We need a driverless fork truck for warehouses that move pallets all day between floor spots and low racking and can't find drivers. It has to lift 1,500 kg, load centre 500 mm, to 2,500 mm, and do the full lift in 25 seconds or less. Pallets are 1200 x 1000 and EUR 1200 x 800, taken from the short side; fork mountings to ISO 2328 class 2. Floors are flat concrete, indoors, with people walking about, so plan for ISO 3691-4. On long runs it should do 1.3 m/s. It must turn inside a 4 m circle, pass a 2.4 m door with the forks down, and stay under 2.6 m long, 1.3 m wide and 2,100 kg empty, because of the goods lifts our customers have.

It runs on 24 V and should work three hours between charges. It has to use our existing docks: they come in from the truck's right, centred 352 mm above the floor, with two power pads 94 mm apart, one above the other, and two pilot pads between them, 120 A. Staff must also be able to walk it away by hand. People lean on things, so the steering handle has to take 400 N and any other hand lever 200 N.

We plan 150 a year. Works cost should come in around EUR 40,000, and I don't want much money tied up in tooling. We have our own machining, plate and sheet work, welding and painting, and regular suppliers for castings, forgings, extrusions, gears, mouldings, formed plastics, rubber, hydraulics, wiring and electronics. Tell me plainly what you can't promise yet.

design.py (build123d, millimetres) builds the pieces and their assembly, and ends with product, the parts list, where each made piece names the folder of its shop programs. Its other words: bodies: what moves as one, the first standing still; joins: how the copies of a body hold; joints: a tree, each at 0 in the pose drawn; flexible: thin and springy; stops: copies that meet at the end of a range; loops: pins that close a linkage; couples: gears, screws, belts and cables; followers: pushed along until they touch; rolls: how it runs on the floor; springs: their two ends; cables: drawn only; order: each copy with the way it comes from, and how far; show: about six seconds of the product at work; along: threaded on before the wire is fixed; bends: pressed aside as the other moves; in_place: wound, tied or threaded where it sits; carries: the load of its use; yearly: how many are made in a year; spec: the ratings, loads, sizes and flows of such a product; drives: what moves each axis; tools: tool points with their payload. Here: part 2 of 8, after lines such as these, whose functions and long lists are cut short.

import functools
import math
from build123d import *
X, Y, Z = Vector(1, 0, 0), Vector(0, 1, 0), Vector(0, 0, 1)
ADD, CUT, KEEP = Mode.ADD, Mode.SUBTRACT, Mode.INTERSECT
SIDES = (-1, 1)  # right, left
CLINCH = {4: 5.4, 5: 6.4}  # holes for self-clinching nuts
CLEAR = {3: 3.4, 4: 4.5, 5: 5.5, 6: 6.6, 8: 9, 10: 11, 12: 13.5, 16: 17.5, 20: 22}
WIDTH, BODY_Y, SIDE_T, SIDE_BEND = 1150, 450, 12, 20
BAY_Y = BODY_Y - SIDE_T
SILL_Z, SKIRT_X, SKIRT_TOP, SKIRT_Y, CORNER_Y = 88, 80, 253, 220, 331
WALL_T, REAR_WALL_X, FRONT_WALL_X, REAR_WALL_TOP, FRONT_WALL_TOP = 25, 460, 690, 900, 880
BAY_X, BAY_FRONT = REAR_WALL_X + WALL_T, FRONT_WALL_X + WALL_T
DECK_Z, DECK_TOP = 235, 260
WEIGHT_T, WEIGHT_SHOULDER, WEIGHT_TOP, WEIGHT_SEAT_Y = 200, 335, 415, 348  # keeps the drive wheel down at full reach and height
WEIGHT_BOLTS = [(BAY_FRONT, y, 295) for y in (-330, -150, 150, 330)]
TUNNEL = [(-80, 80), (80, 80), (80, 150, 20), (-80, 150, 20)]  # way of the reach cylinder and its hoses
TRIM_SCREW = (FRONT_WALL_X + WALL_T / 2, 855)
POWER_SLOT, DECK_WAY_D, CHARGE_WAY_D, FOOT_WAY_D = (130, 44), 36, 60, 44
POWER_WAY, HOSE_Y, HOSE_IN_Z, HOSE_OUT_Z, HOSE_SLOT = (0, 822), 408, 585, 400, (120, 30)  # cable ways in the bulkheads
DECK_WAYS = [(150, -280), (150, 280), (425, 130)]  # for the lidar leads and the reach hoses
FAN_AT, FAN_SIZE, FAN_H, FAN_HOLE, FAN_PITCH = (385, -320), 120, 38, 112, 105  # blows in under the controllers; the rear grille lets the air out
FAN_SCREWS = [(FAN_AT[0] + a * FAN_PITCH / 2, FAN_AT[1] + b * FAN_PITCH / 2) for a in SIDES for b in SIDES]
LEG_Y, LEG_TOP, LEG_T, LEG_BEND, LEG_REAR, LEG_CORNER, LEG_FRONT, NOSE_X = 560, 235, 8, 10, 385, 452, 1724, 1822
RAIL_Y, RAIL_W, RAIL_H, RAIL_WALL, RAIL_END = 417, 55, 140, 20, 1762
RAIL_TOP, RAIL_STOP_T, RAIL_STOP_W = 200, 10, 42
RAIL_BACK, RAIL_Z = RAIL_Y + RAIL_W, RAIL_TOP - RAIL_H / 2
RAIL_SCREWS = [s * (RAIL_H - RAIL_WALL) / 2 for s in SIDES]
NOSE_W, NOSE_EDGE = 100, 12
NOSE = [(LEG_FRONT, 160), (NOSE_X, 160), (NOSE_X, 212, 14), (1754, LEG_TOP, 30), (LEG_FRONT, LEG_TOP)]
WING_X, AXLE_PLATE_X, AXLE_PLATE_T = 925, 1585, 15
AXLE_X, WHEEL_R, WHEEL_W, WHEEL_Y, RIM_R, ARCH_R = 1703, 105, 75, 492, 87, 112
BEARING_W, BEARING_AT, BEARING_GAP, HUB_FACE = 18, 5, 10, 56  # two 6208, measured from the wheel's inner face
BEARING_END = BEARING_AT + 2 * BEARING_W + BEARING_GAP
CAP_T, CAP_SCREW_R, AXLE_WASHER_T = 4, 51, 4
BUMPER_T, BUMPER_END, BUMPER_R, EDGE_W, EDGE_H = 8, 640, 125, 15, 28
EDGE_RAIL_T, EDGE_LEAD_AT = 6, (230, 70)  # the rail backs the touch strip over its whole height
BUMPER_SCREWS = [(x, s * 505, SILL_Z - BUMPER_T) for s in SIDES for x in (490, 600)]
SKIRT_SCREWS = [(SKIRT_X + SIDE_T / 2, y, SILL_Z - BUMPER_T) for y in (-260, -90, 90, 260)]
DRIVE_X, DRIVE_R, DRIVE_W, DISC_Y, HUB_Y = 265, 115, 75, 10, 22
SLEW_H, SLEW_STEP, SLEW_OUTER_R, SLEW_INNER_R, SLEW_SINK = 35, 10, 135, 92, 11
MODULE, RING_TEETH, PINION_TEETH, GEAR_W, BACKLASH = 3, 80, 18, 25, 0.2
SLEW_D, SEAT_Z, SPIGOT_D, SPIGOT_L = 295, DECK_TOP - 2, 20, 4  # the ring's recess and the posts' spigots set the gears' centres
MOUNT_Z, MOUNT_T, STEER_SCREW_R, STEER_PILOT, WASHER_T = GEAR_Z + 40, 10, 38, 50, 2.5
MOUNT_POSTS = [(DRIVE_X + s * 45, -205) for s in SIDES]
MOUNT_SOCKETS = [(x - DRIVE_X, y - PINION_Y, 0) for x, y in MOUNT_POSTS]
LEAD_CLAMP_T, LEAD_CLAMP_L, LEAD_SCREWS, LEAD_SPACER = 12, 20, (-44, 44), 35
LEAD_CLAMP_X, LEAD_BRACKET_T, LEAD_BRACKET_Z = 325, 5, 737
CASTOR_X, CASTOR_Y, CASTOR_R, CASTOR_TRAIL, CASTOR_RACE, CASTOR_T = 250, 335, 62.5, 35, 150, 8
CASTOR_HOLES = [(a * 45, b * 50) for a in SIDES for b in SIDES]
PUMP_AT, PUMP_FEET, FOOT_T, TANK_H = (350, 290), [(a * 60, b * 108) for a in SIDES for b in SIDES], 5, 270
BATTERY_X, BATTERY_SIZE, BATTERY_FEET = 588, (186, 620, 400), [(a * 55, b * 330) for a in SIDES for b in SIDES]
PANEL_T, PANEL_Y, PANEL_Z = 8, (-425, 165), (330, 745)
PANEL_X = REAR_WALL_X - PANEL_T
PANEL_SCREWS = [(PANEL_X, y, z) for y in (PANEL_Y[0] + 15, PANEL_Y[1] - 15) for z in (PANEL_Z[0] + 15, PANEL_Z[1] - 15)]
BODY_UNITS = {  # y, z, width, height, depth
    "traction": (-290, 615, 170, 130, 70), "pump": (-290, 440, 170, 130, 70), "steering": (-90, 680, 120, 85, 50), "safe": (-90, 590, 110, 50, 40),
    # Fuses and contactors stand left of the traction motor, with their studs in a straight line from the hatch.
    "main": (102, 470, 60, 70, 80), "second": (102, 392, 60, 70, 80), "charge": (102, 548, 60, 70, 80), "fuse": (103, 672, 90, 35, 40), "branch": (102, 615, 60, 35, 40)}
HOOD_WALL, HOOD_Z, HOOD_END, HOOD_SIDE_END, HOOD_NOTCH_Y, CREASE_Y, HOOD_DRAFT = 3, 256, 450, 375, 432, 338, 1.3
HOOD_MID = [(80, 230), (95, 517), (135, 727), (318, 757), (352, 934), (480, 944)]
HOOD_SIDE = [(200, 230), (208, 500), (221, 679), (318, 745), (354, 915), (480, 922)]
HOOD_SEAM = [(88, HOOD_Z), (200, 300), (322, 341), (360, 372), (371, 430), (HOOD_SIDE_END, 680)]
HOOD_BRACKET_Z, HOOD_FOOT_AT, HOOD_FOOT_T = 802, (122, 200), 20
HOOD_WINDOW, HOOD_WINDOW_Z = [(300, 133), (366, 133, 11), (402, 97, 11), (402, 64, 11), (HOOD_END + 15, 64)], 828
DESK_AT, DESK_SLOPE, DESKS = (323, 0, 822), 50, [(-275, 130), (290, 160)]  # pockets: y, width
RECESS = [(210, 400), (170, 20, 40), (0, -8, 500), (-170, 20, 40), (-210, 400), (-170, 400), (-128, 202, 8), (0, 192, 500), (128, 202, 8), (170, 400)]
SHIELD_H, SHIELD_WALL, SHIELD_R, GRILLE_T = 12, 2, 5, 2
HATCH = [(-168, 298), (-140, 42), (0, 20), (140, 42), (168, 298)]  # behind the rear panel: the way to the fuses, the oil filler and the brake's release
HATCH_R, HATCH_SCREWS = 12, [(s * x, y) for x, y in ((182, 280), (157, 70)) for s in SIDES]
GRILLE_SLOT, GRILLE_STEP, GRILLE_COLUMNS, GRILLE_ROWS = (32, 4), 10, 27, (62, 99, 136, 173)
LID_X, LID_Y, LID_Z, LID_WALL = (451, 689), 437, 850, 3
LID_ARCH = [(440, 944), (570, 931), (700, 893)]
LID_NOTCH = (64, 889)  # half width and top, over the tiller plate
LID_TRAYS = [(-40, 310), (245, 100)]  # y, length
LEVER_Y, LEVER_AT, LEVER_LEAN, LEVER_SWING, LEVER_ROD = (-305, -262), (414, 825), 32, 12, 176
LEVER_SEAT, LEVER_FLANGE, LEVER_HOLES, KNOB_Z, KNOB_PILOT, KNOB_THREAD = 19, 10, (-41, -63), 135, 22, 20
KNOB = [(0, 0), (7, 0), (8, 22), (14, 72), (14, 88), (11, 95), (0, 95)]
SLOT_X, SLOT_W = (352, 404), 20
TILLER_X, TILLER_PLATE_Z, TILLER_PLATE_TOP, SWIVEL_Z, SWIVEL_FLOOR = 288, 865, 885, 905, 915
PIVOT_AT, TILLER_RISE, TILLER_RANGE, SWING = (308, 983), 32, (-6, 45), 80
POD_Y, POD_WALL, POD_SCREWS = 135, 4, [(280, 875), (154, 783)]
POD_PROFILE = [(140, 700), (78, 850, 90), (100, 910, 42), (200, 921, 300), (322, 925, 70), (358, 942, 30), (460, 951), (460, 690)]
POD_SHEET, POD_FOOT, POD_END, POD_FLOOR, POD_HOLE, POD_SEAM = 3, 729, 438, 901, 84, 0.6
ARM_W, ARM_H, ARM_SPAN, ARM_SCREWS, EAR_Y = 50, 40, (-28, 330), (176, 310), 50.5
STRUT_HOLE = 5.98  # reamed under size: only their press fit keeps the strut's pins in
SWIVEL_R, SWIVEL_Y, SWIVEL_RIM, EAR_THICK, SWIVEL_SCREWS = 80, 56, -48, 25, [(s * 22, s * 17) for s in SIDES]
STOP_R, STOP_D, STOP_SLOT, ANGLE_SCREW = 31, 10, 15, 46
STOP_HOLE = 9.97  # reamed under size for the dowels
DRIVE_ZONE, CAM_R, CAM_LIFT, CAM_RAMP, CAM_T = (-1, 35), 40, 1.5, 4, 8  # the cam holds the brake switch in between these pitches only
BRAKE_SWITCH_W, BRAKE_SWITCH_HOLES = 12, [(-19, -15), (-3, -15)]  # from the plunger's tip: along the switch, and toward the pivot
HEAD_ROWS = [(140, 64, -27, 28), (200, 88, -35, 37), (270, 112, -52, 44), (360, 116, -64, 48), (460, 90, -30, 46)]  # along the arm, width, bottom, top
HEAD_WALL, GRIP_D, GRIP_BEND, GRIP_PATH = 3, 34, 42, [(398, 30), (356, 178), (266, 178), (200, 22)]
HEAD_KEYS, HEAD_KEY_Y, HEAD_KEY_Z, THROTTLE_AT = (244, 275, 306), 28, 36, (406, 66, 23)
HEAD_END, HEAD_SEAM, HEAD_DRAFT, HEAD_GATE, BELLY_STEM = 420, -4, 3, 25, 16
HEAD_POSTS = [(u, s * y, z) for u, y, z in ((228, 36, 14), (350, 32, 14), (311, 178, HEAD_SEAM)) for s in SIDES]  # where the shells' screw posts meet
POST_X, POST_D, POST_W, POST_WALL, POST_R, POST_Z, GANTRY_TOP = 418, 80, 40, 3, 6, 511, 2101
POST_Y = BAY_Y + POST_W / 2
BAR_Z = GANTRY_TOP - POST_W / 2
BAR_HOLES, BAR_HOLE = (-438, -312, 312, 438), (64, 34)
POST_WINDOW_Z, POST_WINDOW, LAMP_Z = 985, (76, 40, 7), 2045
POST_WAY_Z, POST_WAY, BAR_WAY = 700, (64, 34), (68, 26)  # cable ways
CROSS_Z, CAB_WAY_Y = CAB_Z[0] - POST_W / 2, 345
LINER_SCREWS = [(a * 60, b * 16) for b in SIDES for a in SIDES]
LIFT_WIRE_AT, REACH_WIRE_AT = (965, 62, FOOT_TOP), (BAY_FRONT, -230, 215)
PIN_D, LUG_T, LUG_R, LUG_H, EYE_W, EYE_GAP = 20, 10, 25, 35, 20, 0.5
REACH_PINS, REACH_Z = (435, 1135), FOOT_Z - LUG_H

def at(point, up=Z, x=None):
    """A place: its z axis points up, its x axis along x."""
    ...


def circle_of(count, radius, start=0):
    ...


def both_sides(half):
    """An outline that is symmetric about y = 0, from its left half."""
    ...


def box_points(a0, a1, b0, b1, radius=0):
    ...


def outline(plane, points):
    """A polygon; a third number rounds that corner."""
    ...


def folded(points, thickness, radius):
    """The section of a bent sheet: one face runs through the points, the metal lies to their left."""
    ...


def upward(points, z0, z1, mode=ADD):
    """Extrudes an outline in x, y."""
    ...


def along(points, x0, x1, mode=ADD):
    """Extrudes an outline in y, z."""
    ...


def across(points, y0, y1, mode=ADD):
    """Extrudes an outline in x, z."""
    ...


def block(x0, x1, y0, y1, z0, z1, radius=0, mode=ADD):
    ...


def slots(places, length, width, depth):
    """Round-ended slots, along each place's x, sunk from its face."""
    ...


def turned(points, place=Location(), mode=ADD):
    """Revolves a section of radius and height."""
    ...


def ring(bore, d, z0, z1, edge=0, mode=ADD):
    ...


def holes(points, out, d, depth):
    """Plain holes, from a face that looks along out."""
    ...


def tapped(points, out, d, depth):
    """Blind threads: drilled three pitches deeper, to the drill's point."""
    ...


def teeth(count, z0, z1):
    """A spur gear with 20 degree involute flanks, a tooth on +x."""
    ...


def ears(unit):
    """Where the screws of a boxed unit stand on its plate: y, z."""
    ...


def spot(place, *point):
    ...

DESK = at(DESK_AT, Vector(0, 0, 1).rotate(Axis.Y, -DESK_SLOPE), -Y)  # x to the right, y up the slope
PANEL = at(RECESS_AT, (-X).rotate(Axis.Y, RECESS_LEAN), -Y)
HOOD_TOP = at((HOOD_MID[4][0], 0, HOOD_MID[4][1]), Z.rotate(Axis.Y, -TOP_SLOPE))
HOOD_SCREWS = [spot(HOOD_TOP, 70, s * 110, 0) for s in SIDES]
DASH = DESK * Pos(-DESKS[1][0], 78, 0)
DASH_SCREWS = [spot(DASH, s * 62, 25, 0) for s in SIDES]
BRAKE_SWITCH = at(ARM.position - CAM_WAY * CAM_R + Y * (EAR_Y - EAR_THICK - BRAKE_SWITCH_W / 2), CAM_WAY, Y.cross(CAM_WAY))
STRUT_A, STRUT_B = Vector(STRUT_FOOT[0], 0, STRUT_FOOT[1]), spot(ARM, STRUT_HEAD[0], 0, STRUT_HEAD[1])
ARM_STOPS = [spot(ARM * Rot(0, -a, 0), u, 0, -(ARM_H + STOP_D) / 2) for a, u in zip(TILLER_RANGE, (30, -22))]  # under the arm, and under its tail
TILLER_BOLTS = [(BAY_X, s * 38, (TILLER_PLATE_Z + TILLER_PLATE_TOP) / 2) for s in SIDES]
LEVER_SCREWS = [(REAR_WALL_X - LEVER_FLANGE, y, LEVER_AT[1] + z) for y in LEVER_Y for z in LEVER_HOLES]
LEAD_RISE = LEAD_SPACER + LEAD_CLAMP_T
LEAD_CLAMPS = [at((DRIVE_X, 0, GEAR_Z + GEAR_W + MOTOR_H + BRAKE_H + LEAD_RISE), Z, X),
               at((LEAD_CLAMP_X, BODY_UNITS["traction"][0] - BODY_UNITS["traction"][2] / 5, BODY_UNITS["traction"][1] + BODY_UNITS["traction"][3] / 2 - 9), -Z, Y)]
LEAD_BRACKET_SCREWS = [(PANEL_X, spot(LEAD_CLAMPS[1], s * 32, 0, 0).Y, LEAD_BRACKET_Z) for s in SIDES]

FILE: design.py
def make_rear_bulkhead():
    with BuildPart() as part:
        along([(-BAY_Y, SILL_Z), (BAY_Y, SILL_Z), (BAY_Y, LID_Z - 10), (400, LID_Z - 10), (380, REAR_WALL_TOP), (-380, REAR_WALL_TOP), (-400, LID_Z - 10), (-BAY_Y, LID_Z - 10)], 0, WALL_T)
        along(TUNNEL, 0, WALL_T, CUT)
        slots([at((0, *POWER_WAY), -X, Y)], *POWER_SLOT, WALL_T)
        slots([at((0, HOSE_Y, HOSE_IN_Z), -X, Z)], *HOSE_SLOT, WALL_T)
        tapped([(0, HOSE_Y + y, HOSE_IN_Z + z) for z, y in LINER_SCREWS], -X, 4, 9)
        holes([(0, y, z) for _, y, z in TILLER_BOLTS], -X, CLEAR[10], WALL_T)
        holes([(0, y, z) for _, y, z in PANEL_SCREWS + LEVER_SCREWS], -X, 8, WALL_T)
        holes([(0, p.Y, HOOD_BRACKET_Z) for p in HOOD_SCREWS], -X, 6, WALL_T)
    return part.part


def make_front_bulkhead():
    with BuildPart() as part:
        along(box_points(-BAY_Y, BAY_Y, SILL_Z, FRONT_WALL_TOP), 0, WALL_T)
        along(TUNNEL, 0, WALL_T, CUT)
        slots([at((0, HOSE_Y, HOSE_OUT_Z), -X, Z)], *HOSE_SLOT, WALL_T)
        tapped([(WALL_T, HOSE_Y + y, HOSE_OUT_Z + z) for z, y in LINER_SCREWS], X, 4, 9)
        holes([(0, y, z) for _, y, z in WEIGHT_BOLTS], -X, CLEAR[16], WALL_T)
        tapped([(WALL_T, REACH_WIRE_AT[1] + s * 45, REACH_WIRE_AT[2]) for s in SIDES], X, 5, 12)
        for s in SIDES:
            tapped([(WALL_T / 2, s * BAY_Y, TRIM_SCREW[1])], Y * s, 10, 21)
    return part.part


def deck_blank():
    rear, cut = SKIRT_X + SIDE_T, CORNER_Y - 8
    with BuildPart() as part:
        upward(both_sides([(REAR_WALL_X, BAY_Y), (rear + BAY_Y - cut, BAY_Y, 30), (rear, cut, 30)]), 0, DECK_TOP - DECK_Z)
        top = DECK_TOP - DECK_Z
        holes([(DRIVE_X, 0, top)], Z, 232, top)
        holes([(DRIVE_X + x, y, top) for x, y in circle_of(8, SLEW_OUTER_R, 22.5)], Z, 10, top)
        holes([(CASTOR_X + x, s * CASTOR_Y + y, top) for s in SIDES for x, y in CASTOR_HOLES], Z, 10, top)
        holes([(x, y, top) for x, y in MOUNT_POSTS], Z, 12, top)
        holes([(PUMP_AT[0] + x, PUMP_AT[1] + y, top) for x, y in PUMP_FEET], Z, 8, top)
        holes([(x, y, top) for x, y in DECK_WAYS], Z, DECK_WAY_D, top)
        holes([(HOOD_FOOT_AT[0], s * HOOD_FOOT_AT[1], top) for s in SIDES], Z, 29, top)
        holes([(*FAN_AT, top)], Z, FAN_HOLE, top)
        tapped([(x, y, top) for x, y in FAN_SCREWS], Z, 4, 12)
    return part.part


def make_drive_deck():
    """The slewing ring's seat and the steering posts' sockets are milled in one set-up, after the chassis is welded."""
    top = DECK_TOP - DECK_Z
    with BuildPart() as part:
        add(deck_blank())
        holes([(DRIVE_X, 0, top)], Z, SLEW_D + 0.06, DECK_TOP - SEAT_Z)
        holes([(x, y, top) for x, y in MOUNT_POSTS], Z, SPIGOT_D, SPIGOT_L + 1)
    return part.part


def make_counterweight():
    with BuildPart() as part:
        half = [(BAY_Y - 3, SILL_Z, 12), (BAY_Y - 3, WEIGHT_SHOULDER, 12), (WEIGHT_SEAT_Y, WEIGHT_SHOULDER, 8), (WEIGHT_SEAT_Y, WEIGHT_TOP)]
        along(half + [(-p[0], *p[1:]) for p in reversed(half)], -WEIGHT_T, 0)
        along(TUNNEL, -WEIGHT_T, 0, CUT)
        tapped([(0, y, z) for _, y, z in WEIGHT_BOLTS], X, 16, 34)
        tapped([(BATTERY_X - FRONT_WALL_X + x, y, WEIGHT_TOP) for x, y in BATTERY_FEET], Z, 10, 18)
    return part.part


def make_reach_lug():
    """Welded to the deck and, down to 45 above its pin, to the rear bulkhead."""
    reach = REAR_WALL_X - REACH_PINS[0]
    with BuildPart() as part:
        across([(-LUG_R, -LUG_R, LUG_R - 1), (reach, -LUG_R, LUG_R - 1), (reach, DECK_Z - REACH_Z), (-LUG_R - 17, DECK_Z - REACH_Z), (-LUG_R, 0)], -LUG_T / 2, LUG_T / 2)
        holes([(0, LUG_T / 2, 0)], Y, PIN_D, LUG_T)
    return part.part


def make_clevis_lug():
    with BuildPart() as part:
        across([(-LUG_R, -LUG_H), (LUG_R, -LUG_H), (LUG_R, LUG_R, LUG_R - 1), (-LUG_R, LUG_R, LUG_R - 1)], -LUG_T / 2, LUG_T / 2)
        holes([(0, LUG_T / 2, 0)], Y, PIN_D, LUG_T)
    return part.part


def make_lid_ledge():
    with BuildPart() as part:
        block(BAY_X + 20, FRONT_WALL_X - 20, -10, 10, -10, 0)
    return part.part


def make_hood_bracket():
    top = lambda u: (spot(HOOD_TOP, u, 0, -HOOD_WALL).X, spot(HOOD_TOP, u, 0, -HOOD_WALL).Z)
    knee = top(94)
    with BuildPart() as part:
        across(folded([(REAR_WALL_X, 790), (REAR_WALL_X, 830), (knee[0], 860), knee, top(52)], 3, 4), -25, 25)
        holes([(REAR_WALL_X, 0, HOOD_BRACKET_Z)], X, CLEAR[6], 3)
        holes([spot(HOOD_TOP, 70, 0, -HOOD_WALL)], Plane(HOOD_TOP).z_dir, CLINCH[5], 3)
    return part.part


def make_hood_foot():
    """Glued inside the hood's lower edge; its tongue drops into the deck."""
    x, wall, half = HOOD_FOOT_AT[0], 82.55, HOOD_FOOT_T / 2
    with BuildPart() as part:
        across([(wall, DECK_TOP + 1), (x - half, DECK_TOP + 1), (x - half, DECK_TOP - 7), (x - half + 3, DECK_TOP - 12), (x + half - 3, DECK_TOP - 12), (x + half, DECK_TOP - 7),
                (x + half, DECK_TOP + 16), (wall, DECK_TOP + 38)], -half, half)
    return part.part


def channel(width, height, wall, x0, x1):
    block(x0, x1, -width / 2, width / 2, 0, height)
    block(x0, x1, wall - width / 2, width / 2 - wall, wall, height, mode=CUT)


def make_reach_rail():
    with BuildPart() as part:
        channel(RAIL_H, RAIL_W, RAIL_WALL, 0, RAIL_END - BAY_FRONT)
        tapped([(RAIL_END - BAY_FRONT, y, RAIL_W - RAIL_STOP_W / 2) for y in RAIL_SCREWS], X, 8, 14)
    return part.part


def make_rail_end_plate():
    with BuildPart() as part:
        along(box_points(-RAIL_STOP_W / 2, RAIL_STOP_W / 2, -RAIL_H / 2, RAIL_H / 2, 3), 0, RAIL_STOP_T)
        holes([(0, 0, z) for z in RAIL_SCREWS], -X, CLEAR[8], RAIL_STOP_T)
    return part.part


def leg_cover(side):
    section = [(side * BODY_Y, LEG_TOP), (side * LEG_Y, LEG_TOP), (side * LEG_Y, SILL_Z)]
    bend_y = LEG_Y - LEG_T - LEG_BEND
    with BuildPart() as part:
        along(folded(section[::-side], LEG_T, LEG_BEND), LEG_REAR, LEG_FRONT)
        upward([(LEG_REAR, side * BODY_Y), (LEG_CORNER - 6, side * bend_y), (LEG_CORNER - 6, side * LEG_Y), (LEG_REAR, side * LEG_Y)], SILL_Z, LEG_TOP, CUT)
        holes([(AXLE_X, side * LEG_Y, WHEEL_R)], Y * side, 2 * ARCH_R - 1, LEG_T)
    return part.part


def make_right_leg_cover():
    return leg_cover(-1)


def make_left_leg_cover():
    return leg_cover(1)


def make_leg_floor():
    inside = LEG_Y - LEG_T
    with BuildPart() as part:
        upward([(LEG_REAR + 12, BODY_Y), (BAY_FRONT, BODY_Y), (BAY_FRONT, RAIL_BACK), (AXLE_PLATE_X, RAIL_BACK), (AXLE_PLATE_X, inside), (LEG_CORNER + 12, inside)], -LEG_T / 2, LEG_T / 2)
        holes([(x, y, LEG_T / 2) for x, y, _ in BUMPER_SCREWS if y > 0], Z, 8, LEG_T)
    return part.part


def make_leg_end():
    with BuildPart() as part:
        across([(-56, 0), (56, 0), (56, 129), (46, LEG_TOP - LEG_T - SILL_Z), (-56, LEG_TOP - LEG_T - SILL_Z)], -LEG_T / 2, LEG_T / 2)
    return part.part


def make_leg_strip():
    with BuildPart() as part:
        across(box_points(WING_X, LEG_FRONT, RAIL_TOP, LEG_TOP - LEG_T), -LEG_T / 2, LEG_T / 2)
    return part.part


def make_axle_plate():
    top = LEG_TOP - LEG_T
    with BuildPart() as part:
        across([(AXLE_PLATE_X, SILL_Z), (1650, 50, 20), (RAIL_END - 5, 50, 20), (RAIL_END - 5, RAIL_TOP - 12), (LEG_FRONT, RAIL_TOP + 10), (LEG_FRONT, top), (AXLE_PLATE_X, top)], -AXLE_PLATE_T / 2, AXLE_PLATE_T / 2)
        holes([(AXLE_X, AXLE_PLATE_T / 2, WHEEL_R)], Y, 45.4, AXLE_PLATE_T)
    return part.part


def leg_nose(side):
    """Its outer edge is rounded on from the cover's bend."""
    with BuildPart() as part:
        across(NOSE, -NOSE_W / 2, NOSE_W / 2)
        flank = part.faces().sort_by(Axis.Y)[-(side > 0)]
        fillet([e for e in flank.edges() if e.center().X > LEG_FRONT + 1 and e.center().Z > NOSE[0][1] + 1], NOSE_EDGE)
        holes([(AXLE_X, NOSE_W / 2, WHEEL_R)], Y, 2 * ARCH_R, NOSE_W)
    return part.part


def make_right_leg_nose():
    return leg_nose(-1)


def make_left_leg_nose():
    return leg_nose(1)


def make_stub_axle():
    foot = RAIL_BACK + AXLE_PLATE_T - WHEEL_Y
    root = foot - AXLE_PLATE_T + 2
    with BuildPart() as part:
        turned([(0, root), (21.5, root), (22.5, root + 1), (22.5, foot), (27, foot), (27, foot + 5), (24.5, foot + 7.5), (24.5, BEARING_AT), (20, BEARING_AT), (20, BEARING_END - 2), (19, BEARING_END - 1),
                (13.8, BEARING_END - 1), (13.8, BEARING_END + 2), (15, BEARING_END + 2), (15, BEARING_END + 14), (13.8, BEARING_END + 15.2), (0, BEARING_END + 15.2)])
    return part.part


def make_wheel_hub():
    with BuildPart() as part:
        turned([(36, 0), (RIM_R - 1, 0), (RIM_R, 1), (RIM_R, WHEEL_W - 1), (RIM_R - 1, WHEEL_W), (76, WHEEL_W), (76, WHEEL_W - 2), (69, WHEEL_W - 2), (63, HUB_FACE), (41, HUB_FACE), (39.99, HUB_FACE - 1), (39.99, BEARING_AT), (36, BEARING_AT)])
        tapped([(x, y, HUB_FACE) for x, y in circle_of(3, CAP_SCREW_R)], Z, 6, 12)
    return part.part


def make_hub_cap():
    spigot = BEARING_END - HUB_FACE + 0.1
    with BuildPart() as part:
        turned([(36, spigot), (39.4, spigot), (39.9, spigot + 0.5), (39.9, 0), (60, 0), (60, CAP_T), (42, CAP_T), (42, 10, 4), (33, 25, 6), (0, 25), (0, 14), (25, 14), (25, 12), (36, 0)])
        holes([(x, y, CAP_T) for x, y in circle_of(3, CAP_SCREW_R)], Z, CLEAR[6], CAP_T)
    return part.part


def make_bearing_spacer():
    with BuildPart() as part:
        ring(40.4, 50, 0, BEARING_GAP, 0.5)
    return part.part


def make_axle_washer():
    with BuildPart() as part:  # gives the 6208's inner ring its 47 abutment
        ring(30.2, 50, 0, AXLE_WASHER_T, 0.5)
    return part.part


def make_bumper_plate():
    edge = WIDTH / 2 - EDGE_W
    with BuildPart() as part:
        upward(both_sides([(EDGE_W, edge, BUMPER_R), (BUMPER_END, edge), (BUMPER_END, BAY_Y + 2), (200, BAY_Y + 2), (102, 345, 30)]), -BUMPER_T, 0)
        holes([(x, y, 0) for x, y, _ in BUMPER_SCREWS], Z, CLEAR[8], BUMPER_T)
        holes([(x, y, 0) for x, y, _ in SKIRT_SCREWS], Z, CLEAR[6], BUMPER_T)
        holes([(x, s * y, 0) for x, y in ((66, 260), (200, 466)) for s in SIDES], Z, 10.5, BUMPER_T)  # drains
    return part.part


def make_edge_rail():
    edge = WIDTH / 2 - EDGE_W
    with BuildPart() as part:
        upward(folded([(BUMPER_END, edge), (EDGE_W, edge), (EDGE_W, -edge), (BUMPER_END, -edge)], EDGE_RAIL_T, BUMPER_R - EDGE_RAIL_T), -EDGE_H, -BUMPER_T)
        holes([(EDGE_W, EDGE_LEAD_AT[0], EDGE_LEAD_AT[1] - SILL_Z)], -X, 8, EDGE_RAIL_T)
    return part.part


# ---------------------------------------------------------------- steering

def make_ring_gear():
    with BuildPart() as part:
        teeth(RING_TEETH, 0, GEAR_W)
        ring(0, 160.1, 0, GEAR_W, mode=CUT)
        holes([(x, y, GEAR_W) for x, y in circle_of(8, SLEW_INNER_R, 22.5)], Z, CLEAR[10], GEAR_W)
    return part.part


def make_steering_pinion():
    with BuildPart() as part:
        teeth(PINION_TEETH, 0, GEAR_W)
        ring(0, 20, 0, GEAR_W, mode=CUT)
        block(0, 12.8, -3, 3, 0, GEAR_W, mode=CUT)  # keyway to DIN 6885
    return part.part


def make_steering_mount():
    with BuildPart() as part:
        upward([(-45, 45, 15), (-68, -50, 15), (-68, -82, 15), (68, -82, 15), (68, -50, 15), (45, 45, 15)], 0, MOUNT_T)
        ring(0, STEER_PILOT + 0.04, 0, MOUNT_T, mode=CUT)
        holes([(x, y, MOUNT_T) for x, y in circle_of(4, STEER_SCREW_R, 45)], Z, CLEAR[6], MOUNT_T)
        holes(MOUNT_SOCKETS, -Z, CLEAR[12], MOUNT_T)
        holes(MOUNT_SOCKETS, -Z, SPIGOT_D, SPIGOT_L + 1)
    return part.part


def make_mount_post():
    bore, r, top = CLEAR[12] / 2, SPIGOT_D / 2 - 0.02, MOUNT_Z - DECK_TOP
    with BuildPart() as part:
        turned([(bore, -SPIGOT_L), (r - 0.6, -SPIGOT_L), (r, 0.6 - SPIGOT_L), (r, 0), (17, 0), (17, top), (r, top), (r, top + SPIGOT_L - 0.6), (r - 0.6, top + SPIGOT_L), (bore, top + SPIGOT_L)])
    return part.part


def make_controller_plate():
    with BuildPart() as part:
        along(box_points(*PANEL_Y, *PANEL_Z, 8), 0, PANEL_T)
        holes([(0, y, z) for _, y, z in PANEL_SCREWS], -X, CLEAR[8], PANEL_T)
        holes([(0, *p) for unit in BODY_UNITS.values() for p in ears(unit)], -X, 5, PANEL_T)
        holes([(0, y, z) for _, y, z in LEAD_BRACKET_SCREWS], -X, 5, PANEL_T)
    return part.part


def make_lead_bracket():
    _, y, z = spot(LEAD_CLAMPS[1], 0, 0, -LEAD_RISE)
    with BuildPart() as part:
        across(folded([(LEAD_CLAMP_X - LEAD_CLAMP_L / 2, z), (PANEL_X, z), (PANEL_X, PANEL_Z[1])], LEAD_BRACKET_T, LEAD_BRACKET_T), y + LEAD_SCREWS[0] - 8, y + LEAD_SCREWS[1] + 8)
        holes([(LEAD_CLAMP_X, y + v, z) for v in LEAD_SCREWS], -Z, 5, LEAD_BRACKET_T)
        holes(LEAD_BRACKET_SCREWS, X, CLEAR[5], LEAD_BRACKET_T)
    return part.part


# ---------------------------------------------------------------- hood, lid and tiller

def sunk(points, wall):
    """A section of the hood moved inward by the wall, square to the band between it and the middle section."""
    moved = []
    for k, p in enumerate(points):
        faces = []
        for a, b in ((k - 1, k), (k, k + 1)):
            if a >= 0 and b < len(points):
                normal = Z.cross((Vector(points[b]) - Vector(points[a])).normalized())
                lean = (Vector(HOOD_MID[k]) - Vector(p)).dot(normal) / (BODY_Y - CREASE_Y)
                faces.append((normal, wall * (math.hypot(1, lean) - lean)))
        (n, e), (m, f) = faces[0], faces[-1]
        shift = n * e if k in (0, 1, 5) else Vector(e * m.Y - f * n.Y, f * n.X - e * m.X) / n.cross(m).Z
        moved.append((p[0] - shift.X, p[1] - shift.Y) if k < 5 else (p[0], p[1] - e / n.Y))
    return moved


def hood_section(place, points, radii):
    with BuildSketch(place) as shape:
        with BuildLine():
            ThreePointArc(*points[:3])
            Polyline(*points[2:], (points[-1][0], points[0][1] - 20), points[0])
        make_face()
        for p, r in zip(points[2:5], radii):
            fillet(shape.vertices().sort_by_distance((*p, 0))[0], r)
    return shape.sketch.face()


def grown(points, by):
    """An outline with each side moved outward."""
    spots = [Vector(p[:2]) for p in points]
    hand = math.copysign(1, sum(a.cross(b).Z for a, b in zip(spots, spots[1:] + spots[:1])))
    result = []
    for k, p in enumerate(points):
        a, b = (spots[k] - spots[k - 1]).normalized(), (spots[(k + 1) % len(spots)] - spots[k]).normalized()
        q = spots[k] - Z.cross(a + b) * (hand * by / (1 + a.dot(b)))
        result.append((q.X, q.Y, *[r + by * math.copysign(1, a.cross(b).Z * hand) for r in p[2:]]))
    return result


def pocket(plane, points, wall, slope, height, radius=0):
    """Sinks a pocket with sloping walls; with a wall, the bulge that it leaves on the inside."""
    start = wall * math.tan(math.radians(90 - slope) / 2)
    tool = loft([outline(plane.offset(-wall), grown(points, start)), outline(plane.offset(height - wall), grown(points, start + height * math.tan(math.radians(slope))))], ruled=True, mode=Mode.PRIVATE)
    add(tool.fillet(radius + wall, tool.faces().sort_by(Axis(plane.origin, plane.z_dir))[0].edges()) if radius else tool, mode=CUT)


def ridges(body, x1, z0):
    """The sharp outside edges behind x1 and above z0, which a formed sheet rounds."""
    sides, found = {}, set()
    for face in body.faces():
        for edge in face.edges():
            middle = edge @ 0.5
            if middle.X < x1 and middle.Z > z0:
                normal = face.normal_at(middle)
                if edge in sides and normal.cross(sides[edge]).dot(edge % 0.5) > 0.07:
                    found.add(edge)
                sides[edge] = normal
    return [edge for edge in body.edges() if edge in found]


@functools.cache
def hood_body(wall):
    """The hood as a solid; with a wall, the room inside it, which is also the forming tool."""
    middle, flank, crease = sunk(HOOD_MID, wall), sunk(HOOD_SIDE, wall), CREASE_Y - 0.3 * wall
    middle_radii, flank_radii = (45 - wall, 40 + wall, 25 - wall), (30 - wall / 2, 40 + wall, 25 - wall)
    flanks = [Pos(HOOD_SIDE_END, s * (BODY_Y - wall), 0) * Rot(0, 0, s * HOOD_DRAFT) * Pos(-HOOD_SIDE_END, 0, 0) * Plane.XZ.location for s in SIDES]
    with BuildPart() as part:
        loft([hood_section(flanks[0], flank, flank_radii), *[hood_section(Plane.XZ.offset(-s * crease), middle, middle_radii) for s in SIDES],
              hood_section(flanks[1], flank, flank_radii)], ruled=True)
        ends = part.faces().sort_by(Axis.Y)
        fillet([e for f in (ends[0], ends[-1]) for e in f.edges() if e.center().Z > HOOD_Z and e.center().X < 470], 14 - wall)
        for y, width in DESKS:
            pocket(Plane(DESK), box_points(-y - width / 2, -y + width / 2, 22, 175, 12), wall, 42, 60, 6)
        fillet([e for e in ridges(part.part, 470, HOOD_Z) if all(abs(abs((e @ k).Y) - crease) < 0.05 for k in (0, 0.5, 1))], 30 - wall)
        for s in SIDES:
            fillet([e for e in ridges(part.part, 470, DESK_AT[2]) if e.center().Y * s > 0], 7 - wall)
        pocket(Plane(PANEL), RECESS[:5], wall, 42, 40)
        fillet(ridges(part.part, 200, HOOD_Z), 7 - wall)
    return part.part


def hatch_outline():
    """The service opening as seen from behind: y, z."""
    return [(p.Y, p.Z) for p in (spot(PANEL, x, y, 0) for x, y in HATCH)]


def make_hood():
    with BuildPart() as part:
        add(hood_body(0))
        add(hood_body(HOOD_WALL), mode=CUT)
        block(0, HOOD_END, -500, 500, HOOD_Z, 1000, mode=KEEP)
        for s in SIDES:
            across([*HOOD_SEAM, (HOOD_SIDE_END + 5, 680), (HOOD_END + 5, 680), (HOOD_END + 5, HOOD_Z - 5), (HOOD_SEAM[0][0], HOOD_Z - 5)], s * (CORNER_Y - 10), s * 460, CUT)
            block(HOOD_SIDE_END, HOOD_END + 5, s * HOOD_NOTCH_Y, s * 460, 670, 960, mode=CUT)
        upward(both_sides(HOOD_WINDOW), HOOD_WINDOW_Z, 960, CUT)
        slots([at((sum(SLOT_X) / 2, y, 960)) for y in LEVER_Y], SLOT_X[1] - SLOT_X[0], SLOT_W, 125)
        holes(HOOD_SCREWS, Plane(HOOD_TOP).z_dir, CLEAR[5], HOOD_WALL + 1)
        holes(DASH_SCREWS, Plane(DESK).z_dir, CLEAR[4], HOOD_WALL + 1)
        holes([spot(DASH, 0, -10, 0)], Plane(DESK).z_dir, 16, HOOD_WALL + 1)
        along([(*p, HATCH_R) for p in hatch_outline()], 60, 160, CUT)
        holes([spot(PANEL, x, y, 0) for x, y in HATCH_SCREWS], Plane(PANEL).z_dir, CLEAR[4], HOOD_WALL + 1)
    return part.part


def make_rear_panel():
    """The air outlet's grille; with the shield on it, it comes off by its own four screws as the service hatch."""
    with BuildPart() as part:
        upward([(200, 319, 4), (169, 21, 39), (0, -7, 499), (-169, 21, 39), (-200, 319, 4)], 0, GRILLE_T)
        slots([at(((k - (GRILLE_COLUMNS - 1) / 2) * GRILLE_STEP, y, GRILLE_T), Z, Y) for k in range(GRILLE_COLUMNS) for y in GRILLE_ROWS], *GRILLE_SLOT, GRILLE_T)
        holes([(x, y, GRILLE_T) for x, y in HATCH_SCREWS], Z, CLEAR[4], GRILLE_T)
    return part.part


def shield_body(wall):
    slope, edge = math.radians(30), [(-164, 317, 12), (-122, 212, 14), (0, 202, 500), (122, 212, 14), (164, 317, 12)]
    with BuildPart() as part:
        loft([outline(Plane.XY.offset(z), grown(edge, -wall / math.cos(slope) - z * math.tan(slope))) for z in (-3, SHIELD_H - wall)], ruled=True)
        fillet(part.edges().group_by(Axis.Z)[-1], SHIELD_R - wall)
    return part.part

def make_rear_shield():
    with BuildPart() as part:
        add(shield_body(0))
        add(shield_body(SHIELD_WALL), mode=CUT)
        block(-200, 200, 180, 340, 0, SHIELD_H, mode=KEEP)
    return part.part


@functools.cache
def lid_body(wall):
    """The battery lid as a solid; with a wall, the room inside it."""
    (x0, z0), (x1, z1), (x2, z2) = LID_ARCH
    deck = Plane(at((505, 0, 922), Z.rotate(Axis.Y, 13)))
    with BuildPart() as part:
        with BuildSketch(Plane.XY.offset(LID_Z - 10)) as plan:
            with Locations((sum(LID_X) / 2, 0)):
                RectangleRounded(LID_X[1] - LID_X[0] + 1 - 2 * wall, 2 * LID_Y + 1 - 2 * wall, 28 - wall)
        extrude(plan.sketch, 120, taper=3)
        with BuildSketch(Plane.XZ) as arch:
            with BuildLine():
                ThreePointArc((x0, z0 - wall), (x1, z1 - wall), (x2, z2 - 1.1 * wall))
                Polyline((x2, z2 - 1.1 * wall), (x2, 800), (x0, 800), (x0, z0 - wall))
            make_face()
        extrude(arch.sketch, 500, both=True, mode=KEEP)
        fillet(part.faces().sort_by(Axis.Z)[-1].edges(), 16 - wall)
        pocket(deck, [(0, -215, 20), (85, -340, 60), (230, -400, 20), (230, 400, 20), (85, 340, 60), (0, 215, 20)], wall, 45, 40)
        for y, length in LID_TRAYS:
            pocket(deck.offset(-22), box_points(82, 112, y - length / 2, y + length / 2, 8), wall, 40, 30)
    return part.part


def make_battery_lid():
    with BuildPart() as part:
        add(lid_body(0))
        add(lid_body(LID_WALL), mode=CUT)
        block(400, 750, -500, 500, LID_Z, 1000, mode=KEEP)
        block(LID_X[0] - 10, LID_X[0] + 16, -LID_NOTCH[0], LID_NOTCH[0], LID_Z, LID_NOTCH[1], 6, CUT)
    return part.part


def make_tiller_plate():
    half, top = POD_Y - POD_WALL, TILLER_PLATE_TOP - TILLER_PLATE_Z
    arc = SWING - math.degrees((STOP_SLOT - STOP_D) / 2 / STOP_R)
    centre = CenterArc((0, 0), STOP_R, 180 - arc, 2 * arc)
    with BuildPart() as part:
        upward(both_sides([(REAR_WALL_X, 60), (305, 60, 10), (305, half), (255, half), (215, 45, 20)]), 0, top)
        holes([(TILLER_X, 0, top)], Z, 23, top)
        with BuildSketch(Plane((TILLER_X, 0, 0))) as track:  # its ends stop the swing
            SlotArc(centre, STOP_SLOT)
        extrude(track.sketch, top, dir=Z, mode=CUT)
        tapped([(TILLER_X + s * ANGLE_SCREW, 0, 0) for s in SIDES], -Z, 4, 9)
        tapped([(REAR_WALL_X, y, top / 2) for _, y, _ in TILLER_BOLTS], X, 10, 24)
        for s in SIDES:
            tapped([(POD_SCREWS[0][0], s * half, top / 2)], Y * s, 5, 12)
    return part.part


def make_tiller_spindle():
    top, neck = SWIVEL_Z - TILLER_PLATE_TOP, TILLER_PLATE_Z - TILLER_PLATE_TOP
    with BuildPart() as part:
        turned([(5, neck - 8), (9.4, neck - 8), (9.98, neck - 7), (9.98, neck - 1.4), (9.5, neck - 1.4), (9.5, neck - 0.1), (9.98, neck - 0.1), (9.98, 1.5), (39.5, 1.5), (40, 2), (40, top - 0.5), (39.5, top), (5, top)])
        holes([(x, y, top) for x, y in SWIVEL_SCREWS], Z, 6, top - 1.5)
        holes([(-STOP_R, 0, top)], Z, STOP_HOLE, top - 1.5)
    return part.part


@functools.cache
def pod_body(wall):
    """The pod as a solid, wider than it is trimmed; with a wall, the room inside it."""
    floor = Plane(at((TILLER_X, 0, POD_FLOOR), Z.rotate(Axis.Y, -1.5)))
    with BuildPart() as part:
        across(grown(POD_PROFILE, -wall), -POD_Y - 15, POD_Y + 15)
        upward(both_sides([(60, POD_Y + 2), (465, POD_Y + 14)]), 650, 960, KEEP)
        pocket(floor, both_sides([(-250, 94), (88, 88, 86)]), wall, 33, 50)
        fillet([e for e in ridges(part.part, 420, 880) if abs(e.center().Y) < POD_Y - 10], 8 - wall)
    return part.part


def pod_half(side):
    """With its side glued on, it draws sideways from under the swivel, and then off to the rear."""
    with BuildPart() as part:
        add(pod_body(0))
        add(pod_body(POD_SHEET), mode=CUT)
        block(60, POD_END, side * POD_SEAM / 2, side * (POD_Y - POD_WALL - 0.08), POD_FOOT, 960, mode=KEEP)
        holes([(TILLER_X, 0, POD_FLOOR + 5)], Z, POD_HOLE, 12)
    return part.part


def make_right_tiller_pod():
    return pod_half(-1)


def make_left_tiller_pod():
    return pod_half(1)


def make_pod_side():
    (x2, z2), (x3, z3), (x4, z4) = HOOD_MID[2:5]
    with BuildPart() as part:
        across(POD_PROFILE, -POD_WALL / 2, POD_WALL / 2)
        across([(115, 670), (x2 - 20, z2 - 2), (x3 - 1, z3 + 1, 40), (x4 - 1, z4 + 1, 26), (380, z4 + 3), (380, 960), (470, 960), (470, 670)], -POD_WALL, POD_WALL, CUT)
        holes([(x, POD_WALL / 2, z) for x, z in POD_SCREWS], Y, CLEAR[5], POD_WALL)
    return part.part


def tie_bar(d, length):
    with BuildPart() as part:
        ring(0, d, -length / 2, length / 2)
        for s in SIDES:
            tapped([(0, 0, s * length / 2)], Z * s, 5, 12)
    return part.part


def make_pod_spacer():
    return tie_bar(14, 2 * (POD_Y - POD_WALL))


def make_tiller_pin():
    return tie_bar(12, 2 * EAR_Y)


def make_pivot_cap():
    with BuildPart() as part:
        turned([(2.75, 0), (35.5, 0), (35.5, CAP_T), (34.5, CAP_T + 1), (2.75, CAP_T + 1)])
    return part.part


def make_swivel_base():
    floor = SWIVEL_FLOOR - SWIVEL_Z
    with BuildPart() as part:
        ring(0, 2 * SWIVEL_R, 0, floor)
        block(-SWIVEL_R, SWIVEL_R, -SWIVEL_Y, SWIVEL_Y, 0, floor, mode=KEEP)
        holes([(x, y, floor) for x, y in SWIVEL_SCREWS], Z, CLEAR[6], floor)
        holes([(0, 0, floor)], Z, 10, floor)
    return part.part


def make_swivel_rim():
    with BuildPart() as part:
        ring(0, 2 * SWIVEL_R, 0, EAR_THICK)
        block(-SWIVEL_R, SWIVEL_RIM, -SWIVEL_Y, SWIVEL_Y, 0, EAR_THICK, mode=KEEP)
    return part.part


def make_swivel_ear():
    (px, pz), rear, half = PIVOT_AT, TILLER_X + SWIVEL_RIM, EAR_THICK / 2
    with BuildPart() as part:
        across([(rear, SWIVEL_FLOOR), (px + 41, SWIVEL_FLOOR), (px + 41, pz + 41, 40), (px - 30, pz + 41, 40), (rear, SWIVEL_FLOOR + 32)], -half, half)
        holes([(px, half, pz)], Y, 12, EAR_THICK)
        holes([(p.X, half, p.Z) for p in ARM_STOPS], Y, STOP_HOLE, EAR_THICK)
        holes([(STRUT_A.X, half, STRUT_A.Z)], Y, 8, EAR_THICK)  # way in for the strut's pin
    return part.part


def make_switch_ear():
    with BuildPart() as part:
        add(make_swivel_ear())
        holes([(p.X, EAR_THICK / 2, p.Z) for p in (spot(BRAKE_SWITCH, x, 0, z) for x, z in BRAKE_SWITCH_HOLES)], Y, CLEAR[4], EAR_THICK)
    return part.part


def make_tiller_cam():
    """Welded into the arm's tail. Its lobe meets the switch in the driving zone; above and below it the switch is free, and the truck brakes."""
    middle, tail, half = sum(TILLER_RANGE) / 2, ARM_SPAN[0], ARM_H / 2 - 6.5
    rim = lambda r, pitch: (-r * math.cos(math.radians(pitch - middle)), r * math.sin(math.radians(pitch - middle)))
    (low, high), base = DRIVE_ZONE, CAM_R - CAM_LIFT - 0.5
    first, last = rim(base, TILLER_RANGE[0] - 5), rim(base, TILLER_RANGE[1] + 5)
    with BuildPart() as part:
        with BuildSketch(Plane.XZ.offset(-CAM_T / 2)) as lobe:
            with BuildLine():
                Polyline(last, (tail, last[1]), (tail, half), (tail + 16, half), (tail + 16, -half), (tail, -half), (tail, first[1]), first, rim(base, low - CAM_RAMP), rim(CAM_R, low))
                ThreePointArc(rim(CAM_R, low), rim(CAM_R, middle), rim(CAM_R, high))
                Line(rim(CAM_R, high), rim(base, high + CAM_RAMP))
                ThreePointArc(rim(base, high + CAM_RAMP), rim(base, TILLER_RANGE[1]), last)
            make_face()
        extrude(lobe.sketch, CAM_T, dir=-Y)
    return part.part


def make_strut_lug():
    with BuildPart() as part:
        across([(-14, SWIVEL_FLOOR - STRUT_A.Z), (12, SWIVEL_FLOOR - STRUT_A.Z), (9, 9, 8), (-9, 9, 8)], -4, 4)
        holes([(0, 4, 0)], Y, STRUT_HOLE, 8)
    return part.part


def box_tube(width, height, wall, radius, x0, x1):
    along(box_points(-width / 2, width / 2, -height / 2, height / 2, radius), x0, x1)
    along(box_points(wall - width / 2, width / 2 - wall, wall - height / 2, height / 2 - wall, radius - wall), x0, x1, CUT)


def make_tiller_arm():
    with BuildPart() as part:
        box_tube(ARM_W, ARM_H, 3, 6, *ARM_SPAN)
        holes([(0, ARM_W / 2, 0)], Y, 12.2, ARM_W)
        holes([(x, 0, -ARM_H / 2) for x in ARM_SCREWS], -Z, CLEAR[6], 3)
    return part.part


def make_nut_bar():
    with BuildPart() as part:  # lies in the arm and takes the head's screws
        block(ARM_SCREWS[0] - 16, ARM_SCREWS[1] + 16, -10, 10, 0, 10)
        holes([(x, 0, 10) for x in ARM_SCREWS], Z, 6, 10)
    return part.part


def drafted(half, low, high, radius=0):
    """A section that is widest at the head's seam."""
    lean = math.tan(math.radians(HEAD_DRAFT))
    side = [(half - lean * abs(z - HEAD_SEAM), z, *[radius] * bool(radius and z != HEAD_SEAM)) for z in (low, HEAD_SEAM, high)]
    return side + [(-p[0], *p[1:]) for p in reversed(side)]


@functools.cache
def head_body(wall):
    """The head with its two grips as a solid; with a wall, the room inside it."""
    start, (first, _, last) = HEAD_ROWS[0][0], HEAD_KEYS
    with BuildPart() as part:
        loft([outline(Plane.YZ.offset(u), drafted(w / 2 - wall, z0 + wall, z1 - wall, w / 5 - wall)) for u, w, z0, z1 in HEAD_ROWS])
        across([(u + (start + 0.5 + HEAD_END) / 2, z) for u, z in drafted((HEAD_END - start - 0.5) / 2 - wall, -80, 80)], -80, 80, KEEP)
        across(grown([(first - 18, HEAD_KEY_Z), (last + 18, HEAD_KEY_Z), (last + 42, HEAD_KEY_Z + 24), (first - 42, HEAD_KEY_Z + 24)], wall), -70, 70, CUT)
        for s in SIDES:
            with BuildLine() as grip:
                FilletPolyline(*[(u, s * y, HEAD_SEAM) for u, y in GRIP_PATH], radius=GRIP_BEND)
            with BuildSketch(Plane(grip.line @ 0, z_dir=grip.line % 0)) as round_grip:
                Circle(GRIP_D / 2 - wall)
            sweep(round_grip.sketch, grip.line)
    return part.part


def peg(point, d, length, draft=1.5, mode=ADD):
    """A drafted post that widens away from its tip; a negative length runs downward."""
    turned([(0, 0), (d / 2, 0), (d / 2 + abs(length) * math.tan(math.radians(draft)), length), (0, length)], Pos(point), mode)


HEAD_WELLS = [(p, 9) for p in HEAD_POSTS] + [((u, 0, -ARM_H / 2), 12) for u in ARM_SCREWS]  # for the heads of the lower shell's screws


@functools.cache
def head_shell(side):
    """A shell as moulded: the upper one is side 1."""
    with BuildPart() as posts:
        for point, d in HEAD_WELLS if side < 0 else HEAD_WELLS[:len(HEAD_POSTS)]:
            peg(point, d + 5 * (side < 0), side * 90, 1)
        add(head_body(HEAD_WALL / 2), mode=KEEP)
    with BuildPart() as part:
        add(head_body(0))
        add(head_body(HEAD_WALL), mode=CUT)
        block(100, 450, -220, 220, HEAD_SEAM, HEAD_SEAM + side * 80, mode=KEEP)
        add(posts.part)
        along(drafted(ARM_W / 2 + 1.3, -ARM_H / 2, ARM_H / 2 + 0.3, 4), 130, 150, CUT)
        along([(y, HEAD_SEAM + z) for y, z in circle_of(6, (BELLY_STEM + 0.3) / math.sqrt(3))], HEAD_END - 8, HEAD_END + 1, CUT)
        if side < 0:
            for (u, y, z), d in HEAD_WELLS:
                peg((u, y, z - HEAD_WALL), d, -90, 1, CUT)
                holes([(u, y, z)], Z, CLEAR[d // 2], HEAD_WALL)
            block(HEAD_END - 5, HEAD_END + 1, -HEAD_GATE - 5, 5 - HEAD_GATE, HEAD_SEAM - 0.3, HEAD_SEAM, mode=CUT)  # clears the upper shell's gate
            block(HEAD_END - 1, HEAD_END, HEAD_GATE - 4, HEAD_GATE + 4, HEAD_SEAM - 2.2, HEAD_SEAM)  # its own gate's pad
        else:
            holes([(u, s * HEAD_KEY_Y, HEAD_KEY_Z) for u in HEAD_KEYS for s in SIDES], Z, 12.3, HEAD_WALL)
            for (u, y, z), depth in zip(HEAD_POSTS, (19, 19, 29, 29, 14, 14)):
                turned([(0, 0), (1.68, 0), (1.68 - depth / 110, depth), (0, depth)], Pos(u, y, z), CUT)
    return part.part


def make_lower_head_shell():
    return head_shell(-1)


def make_upper_head_shell():
    u, y, z = THROTTLE_AT
    with BuildPart() as part:
        add(head_shell(1))
        for s in SIDES:
            holes([(u, s * y, z)], Y * s, 8.2, 22)
    return part.part


def make_lever_rod():
    """The plain ends sit in the hub and the knob, so that the threads' necks carry no bending."""
    top = KNOB_Z + KNOB_PILOT
    with BuildPart() as part:
        turned([(0, 6), (3.2, 6), (4, 6.8), (4, LEVER_SEAT - 3), (3.1, LEVER_SEAT - 3), (3.1, LEVER_SEAT), (5, LEVER_SEAT), (5, top), (3.1, top), (3.1, top + 3), (4, top + 3),
                (4, LEVER_ROD - 0.8), (3.2, LEVER_ROD), (0, LEVER_ROD)])
    return part.part


def make_lever_knob():
    with BuildPart() as part:
        turned(KNOB)
        turned([(0, 0), (5, 0), (5, KNOB_PILOT), (0, KNOB_PILOT + 3)], mode=CUT)
        tapped([(0, 0, KNOB_PILOT)], -Z, 8, KNOB_THREAD + 1)
    return part.part


# ---------------------------------------------------------------- gantry and cabinet

def make_post():
    """Along x from its foot; +z is the outer face."""
    length, window, (high, wide, radius) = BAR_Z - POST_Z, POST_WINDOW_Z - POST_Z, POST_WINDOW
    with BuildPart() as part:
        box_tube(POST_D, POST_W, POST_WALL, POST_R, 0, length + POST_W / 2)
        across([(length - 30, -30), (length + 30, 30), (length + 30, -30)], -POST_D, POST_D, CUT)
        holes([(LAMP_Z - POST_Z, 0, POST_W / 2)], Z, 10.5, POST_WALL)
        block(window - high / 2, window + high / 2, -wide / 2, wide / 2, -POST_W / 2, POST_WALL - POST_W / 2, radius, CUT)
        slots([at((z - POST_Z, 0, -POST_W / 2), -Z, Y) for z in (POST_WAY_Z, CROSS_Z)], *POST_WAY, POST_WALL)
    return part.part


def make_crossbar():
    """Along x; +z is the top."""
    with BuildPart() as part:
        box_tube(POST_D, POST_W, POST_WALL, POST_R, -POST_Y - POST_W / 2, POST_Y + POST_W / 2)
        for s in SIDES:
            across([(s * (POST_Y - 30), -30), (s * (POST_Y + 30), 30), (s * (POST_Y + 30), -30)], -POST_D, POST_D, CUT)
        slots([at((x, 0, POST_W / 2)) for x in BAR_HOLES], *BAR_HOLE, POST_WALL)
        slots([at((0, 0, POST_W / 2), Z, Y)], *BAR_WAY, POST_WALL)
        holes([(40, 0, -POST_W / 2)], -Z, 16, POST_WALL)
    return part.part


def make_cabinet_rail():
    with BuildPart() as part:
        box_tube(POST_D, POST_W, POST_WALL, POST_R, -BAY_Y, BAY_Y)
        slots([at((CAB_WAY_Y, 0, POST_W / 2), Z, Y)], *BAR_HOLE, POST_WALL)
    return part.part
